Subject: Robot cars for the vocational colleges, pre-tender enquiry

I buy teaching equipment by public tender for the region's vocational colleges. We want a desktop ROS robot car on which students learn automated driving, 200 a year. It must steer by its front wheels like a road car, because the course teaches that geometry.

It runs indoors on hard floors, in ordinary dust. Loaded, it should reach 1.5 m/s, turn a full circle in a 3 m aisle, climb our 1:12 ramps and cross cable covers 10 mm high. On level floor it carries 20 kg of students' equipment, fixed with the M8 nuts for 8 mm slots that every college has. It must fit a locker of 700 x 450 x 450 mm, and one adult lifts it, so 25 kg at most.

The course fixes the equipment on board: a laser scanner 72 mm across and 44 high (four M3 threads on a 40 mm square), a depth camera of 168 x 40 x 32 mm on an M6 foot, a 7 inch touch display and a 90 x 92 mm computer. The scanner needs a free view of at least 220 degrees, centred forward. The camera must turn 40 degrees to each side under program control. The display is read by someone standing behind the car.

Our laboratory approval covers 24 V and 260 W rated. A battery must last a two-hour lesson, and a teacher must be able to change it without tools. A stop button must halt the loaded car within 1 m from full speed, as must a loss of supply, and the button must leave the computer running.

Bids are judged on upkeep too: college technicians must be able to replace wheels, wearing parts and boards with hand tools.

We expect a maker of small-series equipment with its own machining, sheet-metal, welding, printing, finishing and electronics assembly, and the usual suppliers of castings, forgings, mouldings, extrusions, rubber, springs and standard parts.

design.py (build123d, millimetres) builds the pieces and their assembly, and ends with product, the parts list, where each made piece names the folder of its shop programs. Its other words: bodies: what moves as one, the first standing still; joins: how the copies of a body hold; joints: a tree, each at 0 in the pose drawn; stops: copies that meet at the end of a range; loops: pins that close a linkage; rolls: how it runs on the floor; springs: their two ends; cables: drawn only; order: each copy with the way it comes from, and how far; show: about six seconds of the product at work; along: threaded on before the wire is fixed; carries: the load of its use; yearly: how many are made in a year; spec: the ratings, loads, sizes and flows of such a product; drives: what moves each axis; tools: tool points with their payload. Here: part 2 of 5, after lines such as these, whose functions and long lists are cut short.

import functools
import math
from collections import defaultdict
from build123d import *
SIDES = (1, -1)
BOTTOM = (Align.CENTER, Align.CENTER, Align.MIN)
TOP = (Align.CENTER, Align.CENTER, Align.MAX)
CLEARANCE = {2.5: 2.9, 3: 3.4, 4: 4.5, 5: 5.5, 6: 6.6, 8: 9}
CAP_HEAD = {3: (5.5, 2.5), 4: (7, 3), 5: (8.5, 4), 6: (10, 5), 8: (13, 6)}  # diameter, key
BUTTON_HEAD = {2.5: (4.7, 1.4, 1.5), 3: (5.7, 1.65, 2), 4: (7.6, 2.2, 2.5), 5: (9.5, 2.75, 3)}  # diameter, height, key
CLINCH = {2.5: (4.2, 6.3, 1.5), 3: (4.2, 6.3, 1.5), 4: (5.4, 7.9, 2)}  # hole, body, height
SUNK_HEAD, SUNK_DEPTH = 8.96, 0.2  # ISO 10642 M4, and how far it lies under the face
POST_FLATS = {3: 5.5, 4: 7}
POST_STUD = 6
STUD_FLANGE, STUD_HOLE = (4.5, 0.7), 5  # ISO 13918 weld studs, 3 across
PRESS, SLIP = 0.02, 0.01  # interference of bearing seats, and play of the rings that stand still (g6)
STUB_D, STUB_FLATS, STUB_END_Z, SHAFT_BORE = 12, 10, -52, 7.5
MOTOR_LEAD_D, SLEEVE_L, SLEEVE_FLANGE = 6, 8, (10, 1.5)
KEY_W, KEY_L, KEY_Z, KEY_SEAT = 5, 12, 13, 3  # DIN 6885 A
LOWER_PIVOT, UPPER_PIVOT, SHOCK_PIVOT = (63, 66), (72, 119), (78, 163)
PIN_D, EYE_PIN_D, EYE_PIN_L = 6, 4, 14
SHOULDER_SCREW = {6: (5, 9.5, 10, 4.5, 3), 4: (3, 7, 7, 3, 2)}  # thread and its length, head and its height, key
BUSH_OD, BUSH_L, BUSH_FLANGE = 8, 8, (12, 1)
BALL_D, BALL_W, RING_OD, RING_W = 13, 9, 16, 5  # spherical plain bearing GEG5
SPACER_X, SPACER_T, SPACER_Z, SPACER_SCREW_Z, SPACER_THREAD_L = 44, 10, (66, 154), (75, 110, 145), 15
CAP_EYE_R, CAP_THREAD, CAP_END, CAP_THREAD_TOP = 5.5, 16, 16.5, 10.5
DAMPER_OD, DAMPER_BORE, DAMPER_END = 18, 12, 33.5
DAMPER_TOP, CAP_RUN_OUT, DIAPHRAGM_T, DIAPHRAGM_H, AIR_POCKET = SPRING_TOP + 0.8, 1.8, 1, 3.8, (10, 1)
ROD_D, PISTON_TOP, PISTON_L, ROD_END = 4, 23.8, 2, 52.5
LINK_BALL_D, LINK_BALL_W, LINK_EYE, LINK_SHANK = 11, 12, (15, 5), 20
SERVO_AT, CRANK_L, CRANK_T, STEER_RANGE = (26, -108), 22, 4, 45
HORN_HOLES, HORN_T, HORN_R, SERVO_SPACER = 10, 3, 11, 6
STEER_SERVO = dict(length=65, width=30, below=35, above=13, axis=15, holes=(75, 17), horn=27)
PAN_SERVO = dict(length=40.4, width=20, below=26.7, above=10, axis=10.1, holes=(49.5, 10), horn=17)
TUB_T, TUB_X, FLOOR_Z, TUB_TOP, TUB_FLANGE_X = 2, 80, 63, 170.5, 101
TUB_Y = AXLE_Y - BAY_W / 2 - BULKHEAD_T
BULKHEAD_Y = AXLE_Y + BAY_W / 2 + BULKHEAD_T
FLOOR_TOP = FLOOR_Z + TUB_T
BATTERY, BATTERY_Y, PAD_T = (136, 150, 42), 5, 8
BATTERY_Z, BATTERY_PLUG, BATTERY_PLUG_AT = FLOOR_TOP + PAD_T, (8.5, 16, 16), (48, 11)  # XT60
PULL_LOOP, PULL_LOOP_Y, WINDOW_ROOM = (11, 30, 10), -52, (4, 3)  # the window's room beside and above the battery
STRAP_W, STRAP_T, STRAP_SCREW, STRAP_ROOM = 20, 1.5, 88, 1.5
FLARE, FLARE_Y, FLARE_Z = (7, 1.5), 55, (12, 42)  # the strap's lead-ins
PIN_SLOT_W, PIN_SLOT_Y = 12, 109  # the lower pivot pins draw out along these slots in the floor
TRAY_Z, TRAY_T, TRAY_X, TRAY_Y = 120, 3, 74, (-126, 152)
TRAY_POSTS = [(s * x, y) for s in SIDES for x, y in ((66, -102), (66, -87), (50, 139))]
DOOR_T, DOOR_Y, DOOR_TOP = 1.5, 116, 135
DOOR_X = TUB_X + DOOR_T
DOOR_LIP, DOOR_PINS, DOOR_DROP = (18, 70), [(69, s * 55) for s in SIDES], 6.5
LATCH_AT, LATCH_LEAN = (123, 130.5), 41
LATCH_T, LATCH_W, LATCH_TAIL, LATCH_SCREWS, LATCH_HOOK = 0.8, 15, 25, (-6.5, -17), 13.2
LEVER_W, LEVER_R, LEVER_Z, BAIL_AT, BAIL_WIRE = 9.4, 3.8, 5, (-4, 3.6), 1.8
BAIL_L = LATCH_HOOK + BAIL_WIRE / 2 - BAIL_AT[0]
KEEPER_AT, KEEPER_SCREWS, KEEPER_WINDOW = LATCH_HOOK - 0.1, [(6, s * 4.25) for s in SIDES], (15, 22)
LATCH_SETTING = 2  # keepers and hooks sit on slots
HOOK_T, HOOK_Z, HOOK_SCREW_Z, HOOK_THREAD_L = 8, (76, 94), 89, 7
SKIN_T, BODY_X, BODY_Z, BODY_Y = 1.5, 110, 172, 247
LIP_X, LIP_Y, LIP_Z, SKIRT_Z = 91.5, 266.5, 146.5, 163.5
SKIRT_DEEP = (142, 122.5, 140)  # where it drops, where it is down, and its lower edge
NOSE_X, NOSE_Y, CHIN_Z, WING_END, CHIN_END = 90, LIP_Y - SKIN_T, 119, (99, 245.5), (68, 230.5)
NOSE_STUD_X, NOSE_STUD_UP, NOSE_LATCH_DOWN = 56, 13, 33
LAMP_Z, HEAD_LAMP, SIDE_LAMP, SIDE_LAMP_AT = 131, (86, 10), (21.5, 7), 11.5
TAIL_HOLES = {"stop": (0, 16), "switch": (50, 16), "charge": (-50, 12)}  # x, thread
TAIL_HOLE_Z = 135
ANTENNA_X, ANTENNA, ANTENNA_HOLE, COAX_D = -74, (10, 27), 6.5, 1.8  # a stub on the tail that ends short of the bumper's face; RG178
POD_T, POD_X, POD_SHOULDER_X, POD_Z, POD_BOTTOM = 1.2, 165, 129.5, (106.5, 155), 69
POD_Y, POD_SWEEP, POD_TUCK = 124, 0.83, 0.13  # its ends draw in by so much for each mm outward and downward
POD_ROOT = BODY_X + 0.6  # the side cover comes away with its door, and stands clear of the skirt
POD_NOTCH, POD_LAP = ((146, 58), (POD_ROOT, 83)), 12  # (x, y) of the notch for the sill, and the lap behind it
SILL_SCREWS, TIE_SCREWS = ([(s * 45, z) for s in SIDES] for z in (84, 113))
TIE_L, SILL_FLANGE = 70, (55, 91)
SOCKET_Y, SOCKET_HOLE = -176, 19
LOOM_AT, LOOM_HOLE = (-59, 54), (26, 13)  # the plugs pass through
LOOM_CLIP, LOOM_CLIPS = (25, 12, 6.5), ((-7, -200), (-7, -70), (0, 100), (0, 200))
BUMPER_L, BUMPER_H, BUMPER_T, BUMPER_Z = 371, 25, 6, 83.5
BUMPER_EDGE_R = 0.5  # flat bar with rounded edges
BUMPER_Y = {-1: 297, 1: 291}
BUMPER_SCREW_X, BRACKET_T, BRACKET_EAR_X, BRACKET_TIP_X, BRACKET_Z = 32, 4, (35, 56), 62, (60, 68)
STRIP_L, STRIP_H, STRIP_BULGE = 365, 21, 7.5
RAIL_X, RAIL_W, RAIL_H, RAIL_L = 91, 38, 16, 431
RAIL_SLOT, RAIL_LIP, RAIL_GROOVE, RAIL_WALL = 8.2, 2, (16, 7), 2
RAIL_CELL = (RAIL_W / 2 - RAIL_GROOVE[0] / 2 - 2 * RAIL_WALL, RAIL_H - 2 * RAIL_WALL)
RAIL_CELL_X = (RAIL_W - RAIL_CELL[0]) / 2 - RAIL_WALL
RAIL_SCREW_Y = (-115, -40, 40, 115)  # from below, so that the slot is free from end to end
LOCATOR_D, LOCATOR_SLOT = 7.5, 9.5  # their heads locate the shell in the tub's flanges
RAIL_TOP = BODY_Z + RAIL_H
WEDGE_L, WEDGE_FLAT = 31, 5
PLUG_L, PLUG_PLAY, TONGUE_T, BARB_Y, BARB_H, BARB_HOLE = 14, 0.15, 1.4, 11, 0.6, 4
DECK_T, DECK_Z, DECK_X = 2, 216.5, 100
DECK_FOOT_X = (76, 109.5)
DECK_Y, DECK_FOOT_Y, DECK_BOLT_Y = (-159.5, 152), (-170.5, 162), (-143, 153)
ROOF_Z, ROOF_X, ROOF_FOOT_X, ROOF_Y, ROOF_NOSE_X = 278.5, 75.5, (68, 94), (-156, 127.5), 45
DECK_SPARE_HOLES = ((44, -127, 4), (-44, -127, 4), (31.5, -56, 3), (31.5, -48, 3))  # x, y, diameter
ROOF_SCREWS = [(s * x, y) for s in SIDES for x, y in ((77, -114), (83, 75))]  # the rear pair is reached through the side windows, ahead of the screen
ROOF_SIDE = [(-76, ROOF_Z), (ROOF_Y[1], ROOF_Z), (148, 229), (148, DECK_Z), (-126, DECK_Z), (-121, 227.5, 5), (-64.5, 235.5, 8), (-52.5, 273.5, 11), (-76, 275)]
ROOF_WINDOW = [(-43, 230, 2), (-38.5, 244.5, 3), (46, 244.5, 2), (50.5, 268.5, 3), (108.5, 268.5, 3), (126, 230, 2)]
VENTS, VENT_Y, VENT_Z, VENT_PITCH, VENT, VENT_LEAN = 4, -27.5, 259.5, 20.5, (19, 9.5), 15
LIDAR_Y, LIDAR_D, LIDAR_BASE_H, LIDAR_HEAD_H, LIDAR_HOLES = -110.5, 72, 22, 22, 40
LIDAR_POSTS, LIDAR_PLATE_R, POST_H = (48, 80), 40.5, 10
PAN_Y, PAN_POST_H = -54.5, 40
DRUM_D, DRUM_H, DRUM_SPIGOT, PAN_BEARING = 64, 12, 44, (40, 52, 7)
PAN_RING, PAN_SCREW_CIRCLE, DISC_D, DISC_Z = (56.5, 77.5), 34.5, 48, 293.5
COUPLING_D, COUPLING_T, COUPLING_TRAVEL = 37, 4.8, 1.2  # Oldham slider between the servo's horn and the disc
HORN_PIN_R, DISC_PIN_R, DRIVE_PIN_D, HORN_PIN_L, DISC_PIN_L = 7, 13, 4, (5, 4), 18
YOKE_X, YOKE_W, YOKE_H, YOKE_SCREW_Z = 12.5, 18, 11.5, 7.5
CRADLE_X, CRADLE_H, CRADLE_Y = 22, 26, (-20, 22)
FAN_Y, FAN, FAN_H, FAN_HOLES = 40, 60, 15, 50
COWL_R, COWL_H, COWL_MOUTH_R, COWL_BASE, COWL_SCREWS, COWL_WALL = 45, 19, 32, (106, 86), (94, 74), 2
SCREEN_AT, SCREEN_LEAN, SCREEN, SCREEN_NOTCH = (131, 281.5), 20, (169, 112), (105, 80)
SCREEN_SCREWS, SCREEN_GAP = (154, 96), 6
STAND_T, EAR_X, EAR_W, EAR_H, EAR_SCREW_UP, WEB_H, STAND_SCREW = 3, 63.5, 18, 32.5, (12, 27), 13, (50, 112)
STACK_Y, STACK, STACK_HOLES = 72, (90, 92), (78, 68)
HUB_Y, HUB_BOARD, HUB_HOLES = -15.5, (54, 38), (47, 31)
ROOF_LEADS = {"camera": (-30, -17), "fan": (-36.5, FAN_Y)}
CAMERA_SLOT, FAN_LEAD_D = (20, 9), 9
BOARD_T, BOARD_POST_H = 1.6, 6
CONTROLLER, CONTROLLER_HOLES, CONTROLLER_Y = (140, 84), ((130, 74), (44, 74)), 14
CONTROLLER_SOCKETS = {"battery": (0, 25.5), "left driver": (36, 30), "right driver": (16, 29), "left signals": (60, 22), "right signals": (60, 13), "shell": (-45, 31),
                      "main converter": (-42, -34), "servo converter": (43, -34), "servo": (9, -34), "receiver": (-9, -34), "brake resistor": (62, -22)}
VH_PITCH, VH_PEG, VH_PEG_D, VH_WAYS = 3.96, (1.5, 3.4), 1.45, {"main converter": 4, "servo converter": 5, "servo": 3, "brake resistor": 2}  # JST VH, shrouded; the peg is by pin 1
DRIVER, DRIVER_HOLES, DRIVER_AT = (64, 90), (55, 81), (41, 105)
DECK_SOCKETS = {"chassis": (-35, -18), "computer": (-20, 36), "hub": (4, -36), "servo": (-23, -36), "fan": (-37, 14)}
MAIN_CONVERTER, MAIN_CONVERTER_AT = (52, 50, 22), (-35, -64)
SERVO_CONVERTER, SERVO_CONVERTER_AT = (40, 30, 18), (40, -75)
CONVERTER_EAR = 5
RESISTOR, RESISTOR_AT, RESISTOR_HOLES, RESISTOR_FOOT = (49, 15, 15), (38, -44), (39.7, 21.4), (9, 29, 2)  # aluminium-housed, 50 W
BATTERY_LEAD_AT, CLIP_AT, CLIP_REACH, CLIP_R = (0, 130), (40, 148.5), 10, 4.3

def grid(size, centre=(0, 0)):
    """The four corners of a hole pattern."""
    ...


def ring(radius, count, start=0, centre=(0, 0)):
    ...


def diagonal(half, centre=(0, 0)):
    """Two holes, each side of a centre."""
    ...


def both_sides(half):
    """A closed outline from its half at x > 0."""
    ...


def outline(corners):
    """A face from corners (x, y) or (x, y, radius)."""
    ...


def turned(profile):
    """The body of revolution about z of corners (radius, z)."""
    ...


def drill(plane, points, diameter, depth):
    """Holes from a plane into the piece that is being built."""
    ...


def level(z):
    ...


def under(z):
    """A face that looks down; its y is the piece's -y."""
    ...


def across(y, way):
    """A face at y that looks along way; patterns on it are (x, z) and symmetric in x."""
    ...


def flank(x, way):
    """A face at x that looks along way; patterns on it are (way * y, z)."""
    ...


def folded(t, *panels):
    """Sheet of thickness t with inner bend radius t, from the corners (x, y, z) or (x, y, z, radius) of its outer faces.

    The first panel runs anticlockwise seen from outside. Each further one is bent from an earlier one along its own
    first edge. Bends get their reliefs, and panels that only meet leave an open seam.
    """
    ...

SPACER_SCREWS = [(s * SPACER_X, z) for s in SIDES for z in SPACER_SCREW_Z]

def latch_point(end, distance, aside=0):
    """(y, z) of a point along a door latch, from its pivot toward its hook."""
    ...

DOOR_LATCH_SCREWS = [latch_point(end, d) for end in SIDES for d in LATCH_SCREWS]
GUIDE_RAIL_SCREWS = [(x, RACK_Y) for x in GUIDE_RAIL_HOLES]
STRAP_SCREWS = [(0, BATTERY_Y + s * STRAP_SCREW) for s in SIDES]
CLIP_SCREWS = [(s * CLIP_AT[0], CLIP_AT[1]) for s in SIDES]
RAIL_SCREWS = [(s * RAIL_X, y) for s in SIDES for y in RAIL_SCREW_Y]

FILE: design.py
def make_tub():
    low_end, top_end, tongue, tab = 148, 158, 54, (128, 154)  # open corners for tie rods, leads and pivot pins
    floor = [(TUB_X, -low_end), (TUB_X, low_end), (tongue, TUB_Y - 7), (tongue, TUB_Y), (-tongue, TUB_Y), (-tongue, TUB_Y - 7),
             (-TUB_X, low_end), (-TUB_X, -low_end), (-tongue, 7 - TUB_Y), (-tongue, -TUB_Y), (tongue, -TUB_Y), (tongue, 7 - TUB_Y)]
    wall = [(low_end, FLOOR_Z), (low_end, 112, 6), (TUB_Y - 7, 112, 3), (TUB_Y - 7, tab[0]), (TUB_Y, tab[0]), (TUB_Y, tab[1]), (top_end, tab[1], 3), (top_end, TUB_TOP)]
    wall = [(-low_end, FLOOR_Z), *both_sides(wall)[:-1]]
    panels = [[(x, y, FLOOR_Z) for x, y in reversed(floor)]]
    for s in SIDES:
        panels.append([(s * TUB_X, *c) for c in wall])
        panels.append([(s * TUB_X, -top_end, TUB_TOP - TUB_T), (s * TUB_X, top_end, TUB_TOP - TUB_T), (s * TUB_FLANGE_X, top_end, TUB_TOP - TUB_T, 4), (s * TUB_FLANGE_X, -top_end, TUB_TOP - TUB_T, 4)])
        panels[-2] = [(x, y, min(z, TUB_TOP - TUB_T), *r) for x, y, z, *r in panels[-2]]
        for end in SIDES:
            panels.append([(s * TUB_X, end * TUB_Y, tab[0]), (s * TUB_X, end * TUB_Y, tab[1]), (s * (SPACER_X - 9), end * TUB_Y, tab[1], 4), (s * (SPACER_X - 9), end * TUB_Y, tab[0], 4)])
    for end in SIDES:
        panels.append([(tongue, end * TUB_Y, FLOOR_Z), (-tongue, end * TUB_Y, FLOOR_Z), (-tongue, end * TUB_Y, 84, 4), (tongue, end * TUB_Y, 84, 4)])
    with BuildPart() as tub:
        add(folded(TUB_T, *panels))
        with BuildSketch(Plane.YZ):  # the battery slides out through either wall
            with Locations((BATTERY_Y, BATTERY_Z)):  # the sill is level with the pad
                RectangleRounded(BATTERY[1] + 2 * WINDOW_ROOM[0], BATTERY[2] + WINDOW_ROOM[1], 3, align=(Align.CENTER, Align.MIN))
            for end in SIDES:  # room for the keepers' nuts as the door drops
                y, z = latch_point(end, KEEPER_AT + KEEPER_SCREWS[0][0])
                with Locations((y, z - DOOR_DROP / 2)):
                    RectangleRounded(*KEEPER_WINDOW, 2)
        extrude(amount=TUB_X + 1, both=True, mode=Mode.SUBTRACT)
        for s in SIDES:
            drill(flank(s * TUB_X, s), DOOR_LATCH_SCREWS, CLINCH[2.5][0], TUB_T)
            drill(level(FLOOR_TOP), [(s * x, y) for x, y in DOOR_PINS], STUD_HOLE, TUB_T)
            drill(across(s * TUB_Y, s), [p for p in SPACER_SCREWS if p[1] != SPACER_SCREW_Z[1]], CLEARANCE[5], TUB_T)
        with BuildSketch(level(FLOOR_TOP)):
            with Locations(*grid((2 * LOWER_PIVOT[0], PIN_SLOT_Y + TUB_Y))):
                RectangleRounded(PIN_SLOT_W, TUB_Y - PIN_SLOT_Y, 2)
        with BuildSketch(level(TUB_TOP)):
            with Locations(*[(-RAIL_X, y) for y in RAIL_SCREW_Y]):
                SlotOverall(LOCATOR_SLOT, LOCATOR_D)
        extrude(amount=-TUB_T, mode=Mode.SUBTRACT)
        drill(level(TUB_TOP), [(RAIL_X, y) for y in RAIL_SCREW_Y], LOCATOR_D, TUB_T)
        drill(level(FLOOR_TOP), TRAY_POSTS, CLEARANCE[4], TUB_T)
        drill(level(FLOOR_TOP), STRAP_SCREWS + CLIP_SCREWS, CLINCH[4][0], TUB_T)
        drill(level(FLOOR_TOP), GUIDE_RAIL_SCREWS, CLINCH[3][0], TUB_T)
    return tub.part


def make_battery_pad():
    with BuildPart() as pad:
        with BuildSketch():
            RectangleRounded(BATTERY[0] - 16, BATTERY[1] - 10, 8)
            RectangleRounded(2 * (TUB_X - 2 * TUB_T), BATTERY[1] - 66, 4)  # up to both sills, between the doors' pins
        extrude(amount=PAD_T)
    return pad.part


def make_battery_strap():
    x, y, z = STRAP_W / 2, BATTERY[1] / 2 + STRAP_ROOM + STRAP_T, PAD_T + BATTERY[2] + STRAP_ROOM + STRAP_T
    lip, rise, (low, high) = x + FLARE[0], FLARE[1], FLARE_Z
    panels = [[(x, -y, z), (x, y, z), (-x, y, z), (-x, -y, z)]]
    for s in SIDES:
        panels.append([(x, s * y, z), (-x, s * y, z), (-x, s * y, STRAP_T), (x, s * y, STRAP_T)])
        panels.append([(x, s * y, STRAP_T), (-x, s * y, STRAP_T), (-x, s * (STRAP_SCREW + 7), STRAP_T, 4), (x, s * (STRAP_SCREW + 7), STRAP_T, 4)])
    for way in SIDES:  # top and legs flare toward both windows
        panels.append([(way * x, -FLARE_Y, z), (way * x, FLARE_Y, z), (way * lip, FLARE_Y, z + rise, 2), (way * lip, -FLARE_Y, z + rise, 2)])
        panels += [[(way * x, s * y, low), (way * x, s * y, high), (way * lip, s * (y + rise), high, 2), (way * lip, s * (y + rise), low, 2)] for s in SIDES]
    with BuildPart() as strap:
        add(folded(STRAP_T, *panels))
        drill(level(STRAP_T), [(0, s * STRAP_SCREW) for s in SIDES], CLEARANCE[4], STRAP_T)
    return strap.part


def servo_holes(servo):
    """The ears' holes, from the output's axis; the case lies toward -x."""
    return grid(servo["holes"], (servo["axis"] - servo["length"] / 2, 0))


def converter_screws(size, at):
    return [(at[0] + s * (size[0] / 2 + CONVERTER_EAR), at[1]) for s in SIDES]


STEER_SERVO_SCREWS = [(SERVO_AT[0] + x, SERVO_AT[1] + y) for x, y in servo_holes(STEER_SERVO)]
CONTROLLER_POSTS = [p for holes in CONTROLLER_HOLES for p in grid(holes, (0, CONTROLLER_Y))]
DRIVER_POSTS = [p for s in SIDES for p in grid(DRIVER_HOLES, (s * DRIVER_AT[0], DRIVER_AT[1]))]
CONVERTER_SCREWS = converter_screws(MAIN_CONVERTER, MAIN_CONVERTER_AT) + converter_screws(SERVO_CONVERTER, SERVO_CONVERTER_AT)
RESISTOR_FEET = diagonal([pitch / 2 for pitch in RESISTOR_HOLES])
RESISTOR_SCREWS = [(RESISTOR_AT[0] + x, RESISTOR_AT[1] + y) for x, y in RESISTOR_FEET]


def make_tray():
    with BuildPart() as tray:
        with BuildSketch():
            with Locations((0, sum(TRAY_Y) / 2)):
                RectangleRounded(2 * TRAY_X, TRAY_Y[1] - TRAY_Y[0], 5)
            with Locations((SERVO_AT[0] + STEER_SERVO["axis"] - STEER_SERVO["length"] / 2, SERVO_AT[1])):
                Rectangle(STEER_SERVO["length"] + 0.6, STEER_SERVO["width"] + 0.6, mode=Mode.SUBTRACT)
            with Locations(BATTERY_LEAD_AT):
                SlotOverall(*LOOM_HOLE, rotation=90, mode=Mode.SUBTRACT)
            with Locations((0, CONTROLLER_Y)), GridLocations(43, 0, 3, 1):  # air for the boards' undersides
                RectangleRounded(31, 60, 5, mode=Mode.SUBTRACT)
            with Locations(*[(s * DRIVER_AT[0], DRIVER_AT[1]) for s in SIDES]):
                RectangleRounded(38, 52, 5, mode=Mode.SUBTRACT)
        extrude(amount=TRAY_T)
        drill(level(TRAY_T), TRAY_POSTS, CLEARANCE[4], TRAY_T)
        drill(level(TRAY_T), STEER_SERVO_SCREWS, CLEARANCE[4], TRAY_T)
        drill(level(TRAY_T), CONTROLLER_POSTS + DRIVER_POSTS + CONVERTER_SCREWS + RESISTOR_SCREWS, 3, TRAY_T)
    return tray.part


def make_board(size, *patterns, sockets=()):
    with BuildPart() as board:
        with BuildSketch():
            RectangleRounded(*size, 3)
        extrude(amount=BOARD_T)
        drill(level(BOARD_T), [p for holes in patterns for p in grid(holes)], 3.2, BOARD_T)
        for name in sockets:
            x, y = CONTROLLER_SOCKETS[name]
            drill(level(BOARD_T), [(x - (VH_WAYS[name] - 1) * VH_PITCH / 2 - VH_PEG[0], y + VH_PEG[1])], VH_PEG_D, BOARD_T)
    return board.part


def make_battery_door():
    x, z, (width, y) = DOOR_X, FLOOR_Z - DOOR_T, DOOR_LIP
    with BuildPart() as door:  # two latches draw its lip up under the floor, where its pins enter two holes
        add(folded(DOOR_T, [(x, -DOOR_Y, z), (x, DOOR_Y, z), (x, DOOR_Y, DOOR_TOP, 5), (x, -DOOR_Y, DOOR_TOP, 5)],
                   [(x, -y, z), (x, y, z), (x - width, y, z, 3), (x - width, -y, z, 3)]))
        with BuildSketch(flank(x, 1)):
            for end in SIDES:
                with Locations(*[latch_point(end, KEEPER_AT + d, aside) for d, aside in KEEPER_SCREWS]):
                    SlotOverall(CLEARANCE[2.5] + LATCH_SETTING, CLEARANCE[2.5], rotation=end * LATCH_LEAN)
        extrude(amount=-DOOR_T, mode=Mode.SUBTRACT)
        drill(flank(x, 1), SILL_SCREWS + TIE_SCREWS, CLEARANCE[3], DOOR_T)
    return door.part


def make_bumper_bracket(end):
    """Drawn for the front; the rear one is shorter."""
    (inner, x), (low, high), root, tip = BRACKET_EAR_X, BRACKET_Z, -BULKHEAD_Y, -BUMPER_Y[end]
    ahead = lambda px, d, *radius: (px, root - d, low + (high - low) * d / (root - tip), *radius)
    panels = [both_sides([ahead(12, 36, 8), ahead(inner, 14, 4), ahead(inner, 0), ahead(x, 0), ahead(x, 14), ahead(BRACKET_TIP_X, 45), (BRACKET_TIP_X, tip, high)])]
    tab = lambda a, b, y, foot, top: [(a, y, foot), (b, y, foot), (b, y, top, 4), (a, y, top, 4)]
    panels.append(tab(BRACKET_T - SPACER_X, SPACER_X - BRACKET_T, tip, high, BUMPER_Z + 10))
    for s in SIDES:  # the driver reaches the ears' screws between the tabs, and a finger the latch between the ears
        panels += [tab(s * (SPACER_X + BRACKET_T), s * BRACKET_TIP_X, tip, high, BUMPER_Z + 10), tab(s * inner, s * x, root, low, 82.5)]
    with BuildPart() as bracket:
        add(folded(BRACKET_T, *panels))
        drill(across(root, 1), [(s * SPACER_X, SPACER_SCREW_Z[0]) for s in SIDES], CLEARANCE[5], BRACKET_T)
        drill(across(tip, -1), [(s * BUMPER_SCREW_X, BUMPER_Z) for s in SIDES], CLINCH[4][0], BRACKET_T)
    return bracket.part


def make_bumper_bar():
    with BuildPart() as bar:
        Box(BUMPER_L, BUMPER_H, BUMPER_T, align=BOTTOM)
        fillet(bar.edges().filter_by(Axis.X), BUMPER_EDGE_R)
        with Locations(*[(s * BUMPER_SCREW_X, 0, BUMPER_T) for s in SIDES]):  # under the rubber
            CounterSinkHole(CLEARANCE[4] / 2, SUNK_HEAD / 2 + SUNK_DEPTH, counter_sink_angle=90)
    return bar.part


def strip_section():
    """Hollow D with a narrow foot, as (y, z)."""
    h = STRIP_H / 2
    with BuildSketch(mode=Mode.PRIVATE) as section:
        with BuildLine():
            Polyline((-h, 3), (-h, 1), (1.5 - h, 0), (h - 1.5, 0), (h, 1), (h, 3))
            ThreePointArc((h, 3), (0, STRIP_BULGE), (-h, 3))
        make_face()
        with Locations((0, 3.7)):
            SlotOverall(STRIP_H - 9, 3, mode=Mode.SUBTRACT)
    return section.sketch


def make_bumper_strip():
    with BuildPart() as strip:
        extrude(Plane.YZ * strip_section(), amount=STRIP_L / 2, both=True)
    return strip.part


# ---------------------------------------------------------------- body

BROW_Z = BODY_Z - (LIP_Y - BODY_Y)  # the bonnet falls at 45 degrees to here
NOSE_TOP = BROW_Z - SKIN_T * math.tan(math.radians(22.5))
BROW = Plane((0, -LIP_Y, BROW_Z), x_dir=(1, 0, 0), z_dir=(0, -1, 1))
CHIN = Plane((0, -NOSE_Y, CHIN_Z), x_dir=(0, 1, -1), z_dir=(0, -1, -1))
NOSE_STUDS = [(s * NOSE_STUD_X, NOSE_STUD_UP) for s in SIDES]


def wing(side):
    """The middle of a side lamp on the nose's wing; x is upright."""
    along = Vector(side * (WING_END[0] - NOSE_X), NOSE_Y - WING_END[1]).normalized()
    return Plane(Vector(side * NOSE_X, -NOSE_Y, LAMP_Z) + along * SIDE_LAMP_AT, x_dir=(0, 0, 1), z_dir=(side * along.Y, -side * along.X, 0))


def make_top_plate():
    x, y, z = BODY_X, BODY_Y, BODY_Z
    skirt = [(y, z), (y, SKIRT_Z), (SKIRT_DEEP[0], SKIRT_Z), SKIRT_DEEP[1:]]
    panels = [[(x, -y, z), (x, y, z), (-x, y, z), (-x, -y, z)]]
    for s in SIDES:
        panels.append([(s * x, -y, z), *[(s * x, *c) for c in both_sides(skirt)[:-1]]])
    for end in SIDES:
        brow, lip = (end * LIP_Y, BROW_Z), (end * LIP_Y, LIP_Z)
        panels.append([(x, end * y, z), (-x, end * y, z), (-LIP_X, *brow), (LIP_X, *brow)])
        panels.append([(LIP_X, *brow), (-LIP_X, *brow), (-LIP_X, *lip), (LIP_X, *lip)])
        for s in SIDES:
            panels.append([(s * x, end * y, z), (s * LIP_X, *brow), (s * LIP_X, end * LIP_Y, LIP_Z - 2), (s * x, end * y, SKIRT_Z - 1)])
    with BuildPart() as plate:
        add(folded(SKIN_T, *panels))
        drill(level(z), RAIL_SCREWS, CLEARANCE[4], SKIN_T)
        drill(level(z), [(0, SOCKET_Y)], SOCKET_HOLE, SKIN_T)
        with BuildSketch(level(z)):
            with Locations(LOOM_AT):
                SlotOverall(*LOOM_HOLE, rotation=90)
        extrude(amount=-SKIN_T, mode=Mode.SUBTRACT)
    return plate.part


def make_end_panel(tail):
    """The nose, or the tail with the controls in place of the head lamp."""
    x, y = NOSE_X, -NOSE_Y
    on_chin = lambda px, py: (px, -py, CHIN_Z - (NOSE_Y - py))
    chin = [on_chin(x, NOSE_Y), on_chin(*WING_END), on_chin(*CHIN_END), on_chin(9, CHIN_END[1]), on_chin(9, CHIN_END[1] + 8.5)]
    panels = [[(-x, y, CHIN_Z), (x, y, CHIN_Z), (x, y, NOSE_TOP), (-x, y, NOSE_TOP)],
              [(-x, y, CHIN_Z), *both_sides(chin)[:-1]],
              [(x - 12, y, NOSE_TOP), (12 - x, y, NOSE_TOP), (12 - x, y + 14, NOSE_TOP + 14, 3), (x - 12, y + 14, NOSE_TOP + 14, 3)]]
    for s in SIDES:
        panels.append([(s * x, y, CHIN_Z), (s * x, y, NOSE_TOP - 2), (s * WING_END[0], -WING_END[1], SKIRT_Z + 2), on_chin(s * WING_END[0], WING_END[1])])
    with BuildPart() as panel:
        add(folded(SKIN_T, *panels))
        with BuildSketch(wing(1), wing(-1)):
            SlotOverall(*SIDE_LAMP)
        extrude(amount=-SKIN_T, mode=Mode.SUBTRACT)
        if tail:
            for at, diameter in TAIL_HOLES.values():
                drill(across(y, -1), [(at, TAIL_HOLE_Z)], diameter + 0.2, SKIN_T)
            drill(across(y, -1), [(-ANTENNA_X, TAIL_HOLE_Z)], ANTENNA_HOLE, SKIN_T)
        else:
            with BuildSketch(across(y, -1)):
                with Locations((0, LAMP_Z)):
                    SlotOverall(*HEAD_LAMP)
            extrude(amount=-SKIN_T, mode=Mode.SUBTRACT)
        drill(BROW.offset(-SKIN_T), NOSE_STUDS, STUD_HOLE, SKIN_T)
        drill(CHIN, [(NOSE_LATCH_DOWN + d, 0) for d in LATCH_SCREWS], CLINCH[2.5][0], SKIN_T)
    return panel.part


def make_nose_hook():
    """Drawn in place on the front bulkhead; the latch's bail lies behind its finger."""
    finger = [(0, 2.2), (0, 5), (1.2, 5.8), (1.2, 8), (-4, 8), (-4, 2.2)]  # down the chin from the hook line, and out from it
    finger = [tuple(CHIN.from_local_coords((NOSE_LATCH_DOWN + LATCH_HOOK + s, 0, n)))[1:] for s, n in finger]
    with BuildPart() as hook:
        with BuildSketch(Plane.YZ):
            add(outline([(-BULKHEAD_Y, HOOK_Z[0]), *finger, (finger[-1][0] + 2, HOOK_Z[1]), (-BULKHEAD_Y, HOOK_Z[1])]))
        extrude(amount=HOOK_T / 2, both=True)
        drill(across(-BULKHEAD_Y, 1), [(0, HOOK_SCREW_Z)], 4, HOOK_THREAD_L)
    return hook.part


def make_lens(size):
    with BuildPart() as lens:
        with BuildSketch():
            SlotOverall(size[0] - 0.3, size[1] - 0.3)
        extrude(amount=SKIN_T)
    return lens.part


POD_FALL = Vector(POD_ROOT - POD_X, 0, POD_BOTTOM - POD_Z[0]).normalized()


def on_pod(x, y, depth=0):
    """A point on the side cover's lowest facet, or a depth behind it."""
    return Vector(POD_X, y, POD_Z[0]) + POD_FALL * (x - POD_X) / POD_FALL.X + Vector(POD_FALL.Z, 0, -POD_FALL.X) * depth


def make_side_cover():
    def corner(end, x, z):
        return x, end * (POD_Y - POD_SWEEP * (x - BODY_X) - POD_TUCK * (BODY_Z - z)), z

    def band(a, b):
        return [corner(-1, *a), corner(1, *a), corner(1, *b), corner(-1, *b)]

    low, high, shoulder, root, sill = (POD_X, POD_Z[0]), (POD_X, POD_Z[1]), (POD_SHOULDER_X, BODY_Z), (POD_ROOT, BODY_Z), (POD_ROOT, POD_BOTTOM)
    tongue, flange_z = 100, BODY_Z - 10
    notch = [tuple(on_pod(x, end * y)) for end in SIDES for x, y in POD_NOTCH[::-end]]
    panels = [band(low, high), band(high, shoulder), band(shoulder, root), [*band(low, sill)[:3], *notch, corner(-1, *sill)],
              [(POD_ROOT, -tongue, BODY_Z), (POD_ROOT, tongue, BODY_Z), (POD_ROOT, tongue, flange_z, 3), (POD_ROOT, -tongue, flange_z, 3)]]
    clear, relief = POD_ROOT + 0.9, 4  # the slanting ends stop short of the skirt, and draw back below it from the latches' levers
    heel = (clear + relief, on_pod(clear + relief, 0).Z)
    panels += [[corner(end, *p) for p in (low, high, shoulder, (clear, BODY_Z), heel)] for end in SIDES]
    with BuildPart() as cover:
        add(folded(POD_T, *panels))
    return cover.part


def make_sill():
    """Spot-welded behind the side cover's notch; it runs in to the battery door."""
    (top, short), (bottom, long) = POD_NOTCH
    high = [(*on_pod(top - POD_LAP * POD_FALL.X, end * (short + POD_LAP / 2), POD_T), 3) for end in SIDES]
    low = [on_pod(bottom, end * (long + POD_LAP), POD_T) for end in SIDES]
    lip = [tuple(p - Vector(7, 0, 0)) for p in low]
    heel, top = ([(DOOR_X, end * SILL_FLANGE[0], z) for end in SIDES] for z in (low[0].Z, SILL_FLANGE[1]))
    with BuildPart() as sill:
        add(folded(POD_T, [tuple(low[1]), tuple(low[0]), *high], [*map(tuple, low), lip[1], *reversed(heel), lip[0]], [*heel, (*top[1], 4), (*top[0], 4)]))
        drill(flank(DOOR_X, -1), SILL_SCREWS, CLINCH[3][0], POD_T)
    return sill.part


def rail_section():
    """As (x, z): slot 8 for M8 slot nuts, between two cells."""
    with BuildSketch(mode=Mode.PRIVATE) as section:
        lip, floor = RAIL_H - RAIL_LIP, RAIL_H - RAIL_LIP - RAIL_GROOVE[1]
        add(outline(both_sides([(RAIL_W / 2, 0, 0.5), (RAIL_W / 2, RAIL_H, 0.5), (RAIL_SLOT / 2, RAIL_H, 0.5), (RAIL_SLOT / 2, lip),
                                (RAIL_GROOVE[0] / 2, lip, 0.5), (RAIL_GROOVE[0] / 2, floor, 0.5)])))
        with Locations(*[(s * RAIL_CELL_X, RAIL_H / 2) for s in SIDES]):
            RectangleRounded(*RAIL_CELL, 1, mode=Mode.SUBTRACT)
    return section.sketch


RAIL_FLOOR = RAIL_H - RAIL_LIP - RAIL_GROOVE[1]
BARB_HOLES = grid((2 * RAIL_CELL_X, RAIL_L - 2 * BARB_Y))


def make_rail():
    with BuildPart() as rail:
        extrude(Plane.XZ * rail_section(), amount=RAIL_L / 2, both=True)
        drill(level(RAIL_FLOOR), [(0, y) for y in RAIL_SCREW_Y], 4, RAIL_FLOOR)
        drill(under(0), BARB_HOLES, BARB_HOLE, RAIL_WALL)
    return rail.part


def make_rail_cap():
    """The wedge points along -y from the rail's end."""
    with BuildPart() as cap:
        with BuildSketch(Plane.YZ):
            add(outline([(0, 0), (0, RAIL_H), (-WEDGE_FLAT, RAIL_H, 3), (-WEDGE_L, 1.2), (-WEDGE_L, 0)]))
        extrude(amount=RAIL_W / 2, both=True)
        with BuildSketch(Plane.YZ):  # hollow from below
            add(outline([(-2.5, 0), (-2.5, RAIL_H - 2.5), (-WEDGE_FLAT, RAIL_H - 2.5), (4 - WEDGE_L, 1), (4 - WEDGE_L, 0)]))
        extrude(amount=RAIL_W / 2 - 2, both=True, mode=Mode.SUBTRACT)
        with Locations((0, -WEDGE_L, 0)):  # notch to lever it off
            Box(16, 5, 8, mode=Mode.SUBTRACT)
        with BuildSketch(Plane.XZ):  # two plugs for the rail's cells
            with Locations(*[(s * RAIL_CELL_X, RAIL_H / 2) for s in SIDES]):
                RectangleRounded(RAIL_CELL[0] - 2 * PLUG_PLAY, RAIL_CELL[1] - 2 * PLUG_PLAY, 1)
        extrude(amount=-PLUG_L)
        chamfer(cap.faces().filter_by(Axis.Y).group_by(Axis.Y)[-1].edges(), 0.5)
        with Locations((0, 1.5, RAIL_WALL + PLUG_PLAY + TONGUE_T)):  # a slit frees a tongue under each plug
            Box(RAIL_W, PLUG_L, 1.2, align=(Align.CENTER, Align.MIN, Align.MIN), mode=Mode.SUBTRACT)
        with BuildSketch(*[Plane.YZ.offset(s * RAIL_CELL_X) for s in SIDES]):  # its barb goes in at 25 degrees and lets go at 30
            with Locations((BARB_Y, RAIL_WALL + PLUG_PLAY)):
                add(outline([(-1.95, 0), (-0.9, -BARB_H), (-0.4, -BARB_H), (0.9, 0)]))
        extrude(amount=1, both=True)
    return cap.part


# ---------------------------------------------------------------- sensor deck

LIDAR_POST_AT = grid(LIDAR_POSTS, (0, LIDAR_Y))
PAN_POST_AT = [(x, PAN_Y + y) for x, y in servo_holes(PAN_SERVO)]
STACK_POST_AT = grid(STACK_HOLES, (0, STACK_Y))
HUB_POST_AT = grid(HUB_HOLES, (0, HUB_Y))
DECK_POST_AT = LIDAR_POST_AT + HUB_POST_AT + STACK_POST_AT
DECK_BOLTS = [(s * RAIL_X, y) for s in SIDES for y in DECK_BOLT_Y]
PAN_SCREWS = ring(PAN_SCREW_CIRCLE, 4, 45, (0, PAN_Y))
FAN_SCREWS = grid((FAN_HOLES, FAN_HOLES), (0, FAN_Y))
COWL_SCREW_AT = grid(COWL_SCREWS, (0, FAN_Y))
STAND_SCREWS = [(k * STAND_SCREW[0], STAND_SCREW[1]) for k in (-1, 0, 1)]


def make_deck():
    x, (front, rear), (inner, outer), z = DECK_X, DECK_Y, DECK_FOOT_X, DECK_Z
    panels = [both_sides([(35, front + 3.5, z, 4), (39, front, z, 4), (x, front, z), (x, rear, z)])]
    for s in SIDES:
        foot = [(s * outer, y, RAIL_TOP) for y in DECK_FOOT_Y]
        panels.append([(s * x, front, z), (s * x, rear, z), foot[1], foot[0]])
        panels.append([*foot, (s * inner, DECK_FOOT_Y[1], RAIL_TOP, 8), (s * inner, DECK_FOOT_Y[0], RAIL_TOP, 8)])
    with BuildPart() as deck:
        add(folded(DECK_T, *panels))
        drill(level(RAIL_TOP + DECK_T), DECK_BOLTS, CLEARANCE[8], DECK_T)
        with BuildSketch(level(RAIL_TOP)):
            with Locations(*[(s * RAIL_X, sum(DECK_BOLT_Y) / 2) for s in SIDES]):
                SlotOverall(DECK_BOLT_Y[1] - DECK_BOLT_Y[0] - 26, 7, rotation=90)
        extrude(amount=DECK_T, mode=Mode.SUBTRACT)
        with BuildSketch(level(z)):
            with Locations(*[(s * 42, -100) for s in SIDES]):
                SlotOverall(36, 10, rotation=90)
            with Locations(LOOM_AT):
                SlotOverall(*LOOM_HOLE, rotation=90)
        extrude(amount=-DECK_T, mode=Mode.SUBTRACT)
        drill(level(z), DECK_BOLTS, 8, DECK_T)  # for the key
        drill(level(z), ROOF_SCREWS, CLINCH[4][0], DECK_T)
        for *at, diameter in DECK_SPARE_HOLES:
            drill(level(z), [tuple(at)], diameter, DECK_T)
        drill(level(z), DECK_POST_AT + PAN_POST_AT, CLEARANCE[3], DECK_T)
    return deck.part


def roof_side(side, y, z):
    """A point on the outside of a leaning wall of the roof."""
    return side * (ROOF_X + (ROOF_FOOT_X[1] - ROOF_X) * (ROOF_Z - z) / (ROOF_Z - DECK_Z)), y, z


def make_roof():
    shoulder, toe, heel = ROOF_SIDE[0][0], ROOF_SIDE[4][0], ROOF_SIDE[3][0]
    panels = [both_sides([(ROOF_NOSE_X, ROOF_Y[0], ROOF_Z, 14), (ROOF_X - 3, shoulder - 6, ROOF_Z), (ROOF_X, shoulder, ROOF_Z), (ROOF_X, ROOF_Y[1], ROOF_Z)])]
    for s in SIDES:
        panels.append([(*roof_side(s, y, z), *r) for y, z, *r in ROOF_SIDE])
        panels.append([roof_side(s, toe, DECK_Z), roof_side(s, heel, DECK_Z), (s * ROOF_FOOT_X[0], heel, DECK_Z, 3), (s * ROOF_FOOT_X[0], toe, DECK_Z, 3)])
    with BuildPart() as roof:
        add(folded(DECK_T, *panels))
        for s in SIDES:
            wall = Plane(roof_side(s, 0, ROOF_Z), x_dir=(0, s, 0), z_dir=(s * (ROOF_Z - DECK_Z), 0, ROOF_FOOT_X[1] - ROOF_X))
            flat = lambda y, z: tuple(wall.to_local_coords(Vector(roof_side(s, y, z))))[:2]
            with BuildSketch(wall):
                add(outline([(*flat(y, z), r) for y, z, r in ROOF_WINDOW]))
                with Locations(*[flat(VENT_Y + k * VENT_PITCH, VENT_Z) for k in range(VENTS)]):
                    SlotOverall(*VENT, rotation=90 - s * VENT_LEAN)
            extrude(amount=-DECK_T, mode=Mode.SUBTRACT)
        top = level(ROOF_Z)
        drill(top, [(0, PAN_Y)], DRUM_SPIGOT + 0.3, DECK_T)
        drill(top, [(0, FAN_Y)], FAN - 4, DECK_T)
        with BuildSketch(top):
            with Locations(*[(s * ROOF_LEADS["camera"][0], ROOF_LEADS["camera"][1]) for s in SIDES]):
                SlotOverall(*CAMERA_SLOT)
        extrude(amount=-DECK_T, mode=Mode.SUBTRACT)
        drill(top, [ROOF_LEADS["fan"]], FAN_LEAD_D, DECK_T)
        drill(top, PAN_SCREWS, CLINCH[4][0], DECK_T)
        drill(top, STAND_SCREWS, CLEARANCE[4], DECK_T)
        drill(top, FAN_SCREWS + COWL_SCREW_AT, CLINCH[3][0], DECK_T)
        drill(level(DECK_Z + DECK_T), ROOF_SCREWS, CLEARANCE[4], DECK_T)
    return roof.part

def make_lidar_plate():
    with BuildPart() as plate:
        with BuildSketch():
            Circle(LIDAR_PLATE_R)
            for x, y in grid(LIDAR_POSTS)[:2]:
                SlotCenterPoint((0, 0), (x, y), 10)
            Circle(12, mode=Mode.SUBTRACT)
        extrude(amount=DECK_T)
        drill(level(DECK_T), grid(LIDAR_POSTS) + grid((LIDAR_HOLES, LIDAR_HOLES)), CLEARANCE[3], DECK_T)
    return plate.part


def make_computer_plate():
    with BuildPart() as plate:
        with BuildSketch():
            RectangleRounded(*STACK, 3)
            RectangleRounded(STACK[0] - 30, STACK[1] - 30, 6, mode=Mode.SUBTRACT)
            with Locations(DECK_SOCKETS["chassis"]):  # room for the supply plug below
                Rectangle(24, 22, mode=Mode.SUBTRACT)
        extrude(amount=SKIN_T)
        drill(level(SKIN_T), grid(STACK_HOLES), CLEARANCE[3], SKIN_T)
    return plate.part


PAN_SEAT_Z = DRUM_H - PAN_BEARING[2]
PAN_BORE_R, PAN_JOURNAL_R = (PAN_BEARING[1] - PRESS) / 2, (PAN_BEARING[0] + PRESS / 2) / 2
DRUM_BORE = [(PAN_BORE_R + 0.5, DRUM_H), (PAN_BORE_R, DRUM_H - 0.5), (PAN_BORE_R, PAN_SEAT_Z), (PAN_BORE_R - 1.5, PAN_SEAT_Z),
             (PAN_BORE_R - 1.5, PAN_SEAT_Z - 2), (DRUM_SPIGOT / 2 - 2, PAN_SEAT_Z - 2), (DRUM_SPIGOT / 2 - 2, -DECK_T)]
DRUM_OUTSIDE = [(DRUM_SPIGOT / 2 - 0.5, -DECK_T), (DRUM_SPIGOT / 2, 0.5 - DECK_T), (DRUM_SPIGOT / 2, 0), (DRUM_D / 2, 0), (DRUM_D / 2, DRUM_H)]


def make_pan_drum():
    with BuildPart() as drum:
        add(turned(DRUM_BORE + DRUM_OUTSIDE))
    return drum.part


def make_pan_ring():
    with BuildPart() as plate:
        with BuildSketch():
            Circle(PAN_RING[1] / 2)
            Circle(PAN_RING[0] / 2, mode=Mode.SUBTRACT)
        extrude(amount=DECK_T)
        drill(level(DECK_T), ring(PAN_SCREW_CIRCLE, 4, 45), CLEARANCE[4], DECK_T)
    return plate.part


PAN_HORN_Z = DECK_Z + PAN_POST_H + PAN_SERVO["horn"]
DISC_H, DISC_SEAT = DISC_Z - ROOF_Z - PAN_SEAT_Z, PAN_BEARING[2]
DISC_PROFILE = [(PAN_JOURNAL_R - 0.5, 0), (PAN_JOURNAL_R, 0.5), (PAN_JOURNAL_R, DISC_SEAT), (PAN_JOURNAL_R + 1.5, DISC_SEAT), (PAN_JOURNAL_R + 1.5, DISC_SEAT + 1),
                (DISC_D / 2, DISC_SEAT + 1), (DISC_D / 2, DISC_H)]
HORN_PINS, DISC_PINS = ring(HORN_PIN_R, 2, 90), ring(DISC_PIN_R, 2)
COUPLING_SLOT = DRIVE_PIN_D + 0.05


def make_pan_disc():
    with BuildPart() as disc:
        add(turned([(0, 0), *DISC_PROFILE, (0, DISC_H)]))
        drill(level(DISC_H), grid((HORN_HOLES, HORN_HOLES)), 3, DISC_H)
        drill(level(DISC_H), DISC_PINS, DRIVE_PIN_D - PRESS, DISC_H)  # under the cradle's legs
    return disc.part


def make_pan_coupling():
    """The horn's pins slide in one pair of slots and the disc's across them, so that the servo carries torque only."""
    with BuildPart() as slider:
        with BuildSketch():
            Circle(COUPLING_D / 2)
            for pins, turn in ((HORN_PINS, 90), (DISC_PINS, 0)):
                with Locations(*pins):
                    SlotCenterToCenter(2 * COUPLING_TRAVEL, COUPLING_SLOT, rotation=turn, mode=Mode.SUBTRACT)
        extrude(amount=COUPLING_T)
    return slider.part


YOKE_SCREWS = [(s * 5, YOKE_SCREW_Z) for s in SIDES]


def make_pan_yoke():
    x, y = YOKE_X, YOKE_W / 2
    with BuildPart() as yoke:
        add(folded(DECK_T, [(x, y, 0), (x, -y, 0), (-x, -y, 0), (-x, y, 0)], *[[(s * x, y, 0), (s * x, -y, 0), (s * x, -y, YOKE_H, 2), (s * x, y, YOKE_H, 2)] for s in SIDES]))
        drill(level(DECK_T), grid((HORN_HOLES, HORN_HOLES)), CLEARANCE[3], DECK_T)
        for s in SIDES:
            drill(flank(s * x, s), YOKE_SCREWS, CLEARANCE[3], DECK_T)
    return yoke.part


def make_camera_cradle():
    leg, waist, shoulder = YOKE_W / 2, YOKE_H + 0.5, CRADLE_H - 4
    with BuildPart() as cradle:
        with BuildSketch(Plane.YZ):
            add(outline([(-leg, waist), (leg, waist), (CRADLE_Y[1], shoulder + 2), (CRADLE_Y[1], CRADLE_H), (CRADLE_Y[0], CRADLE_H), (CRADLE_Y[0], shoulder - 1)]))
        extrude(amount=CRADLE_X - 1, both=True)
        with BuildSketch(level(0.3)):
            with Locations(*[(s * (YOKE_X + CRADLE_X) / 2, 0) for s in SIDES]):
                RectangleRounded(CRADLE_X - YOKE_X, YOKE_W, 1)
        extrude(amount=CRADLE_H - 2)
        with Locations(*[(s * (YOKE_X - DECK_T - 1.5), 0, waist) for s in SIDES]):  # ribs keep the yoke's nuts from turning
            Box(2.4, YOKE_W, waist - YOKE_SCREW_Z - POST_FLATS[3] / 2 - 0.2, align=TOP)
        for s in SIDES:
            drill(flank(s * CRADLE_X, s), YOKE_SCREWS, CLEARANCE[3], CRADLE_X - YOKE_X)
            drill(flank(s * CRADLE_X, s), YOKE_SCREWS, 6, 4)
        drill(level(CRADLE_H), [(0, 0)], CLEARANCE[6], CRADLE_H)  # the camera's M6 tripod screw
        drill(under(waist), [(0, 0)], 11, 7)
    return cradle.part


def make_fan_cowl():
    with BuildPart() as cowl:
        with BuildSketch():
            RectangleRounded(*COWL_BASE, 6)
        extrude(amount=COWL_WALL)
        Cylinder(COWL_R, COWL_H, align=BOTTOM)
        chamfer(cowl.edges().group_by(Axis.Z)[-1], 1)
        with BuildSketch():  # low blocks and tall posts at the four corners
            with GridLocations(80, 50, 2, 2):
                RectangleRounded(16, 12, 1)
            with GridLocations(96, 46, 2, 2):
                Circle(4.5)
        extrude(amount=COWL_H - 8)
        with GridLocations(78, 52, 2, 2):
            Cylinder(4.5, COWL_H, align=BOTTOM)
        drill(level(COWL_H), grid((78, 52)), 3, 4)
        drill(level(COWL_H - 8), grid((96, 46)), 4, 4)
        Cylinder(COWL_R - COWL_WALL, COWL_H - 1.8, align=BOTTOM, mode=Mode.SUBTRACT)
        drill(level(COWL_H), [(0, 0)], 2 * COWL_MOUTH_R, COWL_H)
        for z in (4.5, 8, 11.5):  # vent slits to all four sides
            with Locations((0, 0, z)):
                Box(2 * COWL_R + 2, 28, 1.6, mode=Mode.SUBTRACT)
                Box(40, 2 * COWL_R + 2, 1.6, mode=Mode.SUBTRACT)
        with Locations((0, 0, COWL_H)):
            with PolarLocations(COWL_R, 4, 30):
                Box(9, 9, 1.6, mode=Mode.SUBTRACT)
        drill(level(COWL_WALL), grid(COWL_SCREWS), CLEARANCE[3], COWL_WALL)
    return cowl.part


SCREEN_PLANE = Plane((0, *SCREEN_AT), x_dir=(1, 0, 0), z_dir=(0, -math.cos(math.radians(SCREEN_LEAN)), -math.sin(math.radians(SCREEN_LEAN))))
EAR_SCREWS = [(s * EAR_X, v) for s in SIDES for v in EAR_SCREW_UP]
SCREEN_SCREW_AT = grid(SCREEN_SCREWS, (0, SCREEN[1] / 2))


def make_screen_stand():
    heel = (ROOF_Z - SCREEN_AT[1]) / math.cos(math.radians(SCREEN_LEAN))
    x, outer, inner, toe = EAR_X - 5.5, EAR_X + EAR_W / 2, EAR_X - EAR_W / 2, STAND_SCREW[1] - 6
    web = both_sides([(x, heel, 0), (x, heel + 3 * STAND_T, 0), (outer, WEB_H, 6), (outer, EAR_H, 7), (inner, EAR_H, 7), (inner, WEB_H, 4)])
    web = [(*SCREEN_PLANE.from_local_coords((u, v)), r) for u, v, r in web[-1:] + web[:-1]]
    with BuildPart() as stand:
        add(folded(STAND_T, [(x, web[0][1], ROOF_Z), (x, toe, ROOF_Z, 5), (-x, toe, ROOF_Z, 5), (-x, web[0][1], ROOF_Z)], web))
        drill(SCREEN_PLANE.offset(STAND_T), EAR_SCREWS, CLEARANCE[3], STAND_T)
        drill(level(ROOF_Z + STAND_T), STAND_SCREWS, CLEARANCE[4], STAND_T)
    return stand.part


def make_screen_plate():
    with BuildPart() as plate:
        with BuildSketch():
            x, notch = SCREEN[0] / 2, SCREEN_NOTCH[0] / 2
            add(outline(both_sides([(x, 0, 1), (x, SCREEN[1], 1), (notch, SCREEN[1], 1), (notch, SCREEN[1] - SCREEN_NOTCH[1], 1)])))
        extrude(amount=-DECK_T)
        drill(Plane.XY, SCREEN_SCREW_AT + [(s * 61, SCREEN[1] - 5.5) for s in SIDES], CLEARANCE[3], DECK_T)
        drill(Plane.XY, EAR_SCREWS, CLINCH[3][0], DECK_T)
    return plate.part


# ---------------------------------------------------------------- bought: fasteners

def hexagon(flats, start, length, mode=Mode.ADD):
    prism = Solid.extrude(Face(Wire.make_polygon([(x, y, start) for x, y in ring(flats / math.sqrt(3), 6)])), (0, 0, length))
    add(prism, mode=mode)


def shank(d, length):
    return [(0, -length), (0.38 * d, -length), (d / 2, 0.12 * d - length), (d / 2, 0)]


def make_cap_screw(d, length):
    head, key = CAP_HEAD[d]
    with BuildPart() as screw:
        add(turned([*shank(d, length), (head / 2, 0), (head / 2, 0.9 * d), (head / 2 - 0.1 * d, d), (0, d)]))
        hexagon(key, 0.45 * d, d, Mode.SUBTRACT)
    return screw.part


def make_button_screw(d, length):
    head, height, key = BUTTON_HEAD[d]
    with BuildPart() as screw:
        add(turned([*shank(d, length), (head / 2, 0), (head / 2, 0.15 * height), (0.42 * head, 0.6 * height), (0.68 * key, height), (0, height)]))
        hexagon(key, 0.4 * height, height, Mode.SUBTRACT)
    return screw.part


def make_sunk_screw(length):
    with BuildPart() as screw:
        add(turned([*shank(4, length)[:-1], (2, 2 - SUNK_HEAD / 2), (SUNK_HEAD / 2, 0), (0, 0)]))
        hexagon(2.5, -1.5, 2, Mode.SUBTRACT)
    return screw.part


def make_shoulder_screw(d, length, run=None):
    size, usual_run, head, height, key = SHOULDER_SCREW[d]
    run = run or usual_run
    with BuildPart() as screw:
        add(turned([*shank(size, length + run)[:-1], (size / 2, -length), (d / 2 - 0.015, -length), (d / 2 - 0.015, 0), (head / 2, 0), (head / 2, height - 0.5), (head / 2 - 0.5, height), (0, height)]))
        hexagon(key, 0.45 * height, height, Mode.SUBTRACT)
    return screw.part


def make_nut(d, flats, height, collar=0):
    with BuildPart() as nut:
        hexagon(flats, 0, height)
        if collar:
            add(turned([(0, height), (0.47 * flats, height), (0.4 * flats, height + collar), (0, height + collar)]))
        drill(level(height + collar), [(0, 0)], d, height + collar)
    return nut.part


def make_tube(inside, outside, length):
    with BuildPart() as tube:
        Cylinder(outside / 2, length, align=BOTTOM)
        Hole(inside / 2)
    return tube.part


def make_rod(d, length):
    with BuildPart() as rod:
        Cylinder(d / 2, abs(length), align=BOTTOM if length > 0 else TOP)
    return rod.part


def make_weld_stud(length):
    with BuildPart() as stud:
        Cylinder(STUD_FLANGE[0] / 2, STUD_FLANGE[1], align=BOTTOM)
        Cylinder(1.5, length, align=BOTTOM)
    return stud.part


def make_weld_pin(length):
    with BuildPart() as pin:
        Cylinder(STUD_FLANGE[0] / 2, STUD_FLANGE[1], align=BOTTOM)
        add(turned([(0, 0), (1.5, 0), (1.5, length - 2), (0.3, length), (0, length)]))
    return pin.part


def make_dowel(d, length):
    with BuildPart() as dowel:
        Cylinder(d / 2, length, align=BOTTOM)
        chamfer(dowel.edges().filter_by(GeomType.CIRCLE), d / 10)
    return dowel.part


def make_clinch_nut(d):
    hole, body, height = CLINCH[d]
    with BuildPart() as nut:
        add(turned([(d / 2, -0.9), (hole / 2, -0.9), (hole / 2, 0), (body / 2, 0), (body / 2, height), (d / 2, height)]))
    return nut.part


def make_post(d, length, stud=POST_STUD):
    with BuildPart() as post:
        hexagon(POST_FLATS[d], 0, length)
        drill(level(length), [(0, 0)], d, min(length - 1, 10))
        if stud:
            Cylinder(d / 2, stud, align=TOP)
        else:
            drill(under(0), [(0, 0)], d, 10)
    return post.part


def make_slot_nut():
    with BuildPart() as nut:
        Box(RAIL_GROOVE[0] - 0.6, 20, RAIL_GROOVE[1] - 1, align=TOP)
        Hole(4)
    return nut.part


def make_key():
    with BuildPart() as key:
        with BuildSketch():
            SlotOverall(KEY_L, KEY_W)
        extrude(amount=KEY_W)
    return key.part


def make_o_ring():
    with BuildPart() as seal:
        Torus(ROD_D / 2 + 0.75, 0.75)
    return seal.part


def make_diaphragm():
    """Its rim seals the damper's cap, and the air above its dome makes room for the rod."""
    rim, dome = CAP_THREAD / 2 - 0.6, DAMPER_BORE / 2 - 0.5
    with BuildPart() as diaphragm:
        add(turned([(rim, 0), (dome - 0.5, 0), (dome - 1.2, 0.5 - DIAPHRAGM_H), (0, 0.5 - DIAPHRAGM_H), (0, -DIAPHRAGM_H), (dome - 0.7, -DIAPHRAGM_H),
                    (dome, -DIAPHRAGM_T), (rim, -DIAPHRAGM_T)]))
    return diaphragm.part


def make_grommet(length, width, t):
    """For a round or oval hole in a sheet whose top is z = 0."""
    with BuildPart() as grommet:
        for grown, top, height, mode in ((3, 1.5, 1.5, Mode.ADD), (0, 0, t, Mode.ADD), (3, -t, 1.5, Mode.ADD), (-3, 1.5, t + 3, Mode.SUBTRACT)):
            with BuildSketch(level(top)):
                SlotOverall(length + grown, width + grown) if length > width else Circle((width + grown) / 2)
            extrude(amount=-height, mode=mode)
    return grommet.part


def make_lead_sleeve():
    with BuildPart() as sleeve:
        bore, (flange, t) = MOTOR_LEAD_D / 2 + 0.05, SLEEVE_FLANGE
        add(turned([(bore, -t), (flange / 2, -t), (flange / 2, 0), (SHAFT_BORE / 2 + 0.02, 0), (SHAFT_BORE / 2 + 0.02, SLEEVE_L), (bore, SLEEVE_L)]))
    return sleeve.part


def make_loom_clip():
    """It hangs under a sheet at z = 0; the leads go in at one side."""
    width, length, height = LOOM_CLIP
    with BuildPart() as clip:
        Box(*LOOM_CLIP, align=TOP)
        with Locations((0, 0, -height / 2)):
            Box(width - 2, length, height - 1.6, mode=Mode.SUBTRACT)
            with Locations((width / 2, 0, 1.5)):
                Box(2, length, 1, mode=Mode.SUBTRACT)
    return clip.part


def make_p_clip():
    with BuildPart() as clip:
        with BuildSketch(Plane.XZ):
            with Locations((2, 0.75)):
                Rectangle(14, 1.5)
            with Locations((CLIP_REACH, CLIP_R)):
                Circle(CLIP_R)
                Circle(CLIP_R - 1.2, mode=Mode.SUBTRACT)
        extrude(amount=4.5, both=True)
        drill(level(1.5), [(0, 0)], CLEARANCE[4], 1.5)
    return clip.part


def make_latch_base():
    width, ear = LEVER_W - 2 * LATCH_T - 0.3, LEVER_R - LATCH_T - 0.3
    with BuildPart() as base:
        with BuildSketch(Plane.XZ):
            add(outline([(-21, 0), (ear, 0), (ear, LEVER_Z), (-ear, LEVER_Z), (-ear, LATCH_T), (-21, LATCH_T)]))
            with Locations((0, LEVER_Z)):
                Circle(ear)
        extrude(amount=width / 2, both=True)
        with Locations((0, 0, LATCH_T)):
            Box(3 * ear, width - 2 * LATCH_T, 2 * LEVER_Z, align=BOTTOM, mode=Mode.SUBTRACT)
        drill(level(LATCH_T), [(x, 0) for x in LATCH_SCREWS], 2.7, LATCH_T)
        with Locations(Location((0, 0, LEVER_Z), (90, 0, 0))):  # rivet
            Cylinder(1, LEVER_W + 1.4)
    return base.part


def make_latch_lever():
    t, top, knee = LATCH_T, LEVER_Z + LEVER_R, 4 - LATCH_TAIL
    with BuildPart() as lever:
        with BuildSketch(Plane.XZ):
            add(outline([(0, LEVER_Z - LEVER_R), (0, top), (knee, top), (-LATCH_TAIL, top + 2 * t), (-LATCH_TAIL, top + t), (knee, top - t),
                         (knee + 3, top - 2 * t), (BAIL_AT[0] - 1, BAIL_AT[1] - 1.8)]))
            with Locations((0, LEVER_Z)):
                Circle(LEVER_R)
        extrude(amount=LEVER_W / 2, both=True)
        with Locations((0, 0, top - t)):
            Box(3 * LATCH_TAIL, LEVER_W - 2 * t, top, align=TOP, mode=Mode.SUBTRACT)
        drill(across(-LEVER_W / 2, -1), [(0, LEVER_Z)], 2.1, LEVER_W)
        drill(across(-LEVER_W / 2, -1), [BAIL_AT], BAIL_WIRE + 0.1, LEVER_W)
    return lever.part


def make_latch_bail():
    """Its ends turn in through the lever's flanges."""
    (x, z), y, stub = BAIL_AT, (LATCH_W - BAIL_WIRE) / 2, LEVER_W / 2 - LATCH_T
    with BuildPart() as bail:
        with BuildLine(level(z)):
            FilletPolyline((x, -stub), (x, -y), (x + BAIL_L, -y), (x + BAIL_L, y), (x, y), (x, stub), radius=0.8 * BAIL_WIRE)
        with BuildSketch(across(-stub, -1)):
            with Locations(BAIL_AT):
                Circle(BAIL_WIRE / 2)
        sweep()
    return bail.part


def make_door_keeper():
    """The bail bears at x = 0."""
    t, curl = LATCH_T, BAIL_AT[1] + 0.75 * BAIL_WIRE
    with BuildPart() as keeper:
        with BuildSketch(Plane.XZ):
            with Locations((BAIL_WIRE, curl)):
                Circle(BAIL_WIRE + t)
                Circle(BAIL_WIRE, mode=Mode.SUBTRACT)
                Rectangle(curl, curl, align=(Align.MAX, Align.MIN), mode=Mode.INTERSECT)
            add(outline([(-t, 0, t), (2, 0), (2, t), (0, t), (0, curl), (-t, curl)]))
        extrude(amount=LATCH_W / 4, both=True)
        with BuildSketch():
            RectangleRounded(9.5, LATCH_W, 1.2, align=(Align.MIN, Align.CENTER))
        extrude(amount=t)
        drill(level(t), KEEPER_SCREWS, 2.7, t)
    return keeper.part


# ---------------------------------------------------------------- bought: bearings and links

def make_bearing_ring(bore, outside, width, inner):
    split = bore + 0.32 * (outside - bore) if bore < 30 else (bore + outside) / 2
    return make_tube(bore, split, width) if inner else make_tube(split + 0.1, outside, width)


def make_bush():
    with BuildPart() as bush:
        flange, t = BUSH_FLANGE
        add(turned([(PIN_D / 2 + 0.02, t), (flange / 2, t), (flange / 2, 0), (BUSH_OD / 2, 0), (BUSH_OD / 2, t - BUSH_L), (PIN_D / 2 + 0.02, t - BUSH_L)]))
    return bush.part


def make_joint_ring():
    with BuildPart() as race:
        Cylinder(RING_OD / 2, RING_W)
        Sphere(BALL_D / 2 + 0.03, mode=Mode.SUBTRACT)
    return race.part


def make_joint_ball():
    with BuildPart() as ball:
        Sphere(BALL_D / 2)
        Box(BALL_D, BALL_D, BALL_W, mode=Mode.INTERSECT)
        Hole(2.51)
    return ball.part


def make_link_eye():
    """The shank points along +x."""
    with BuildPart() as eye:
        Cylinder(LINK_EYE[0] / 2, LINK_EYE[1])
        with Locations((LINK_SHANK / 4 + 2, 0, 0)):
            Box(LINK_SHANK / 2 - 4, 6, LINK_EYE[1])
        with BuildSketch(Plane.YZ.offset(LINK_SHANK)):
            Circle(3.5)
        extrude(amount=-LINK_SHANK / 2 - 1)
        drill(flank(LINK_SHANK, 1), [(0, 0)], 4, LINK_SHANK / 2)
        Sphere(LINK_BALL_D / 2 + 0.03, mode=Mode.SUBTRACT)
    return eye.part


def make_link_ball():
    with BuildPart() as ball:
        Sphere(LINK_BALL_D / 2)
        Cylinder(3, LINK_BALL_W)
        Hole(2.01)
    return ball.part
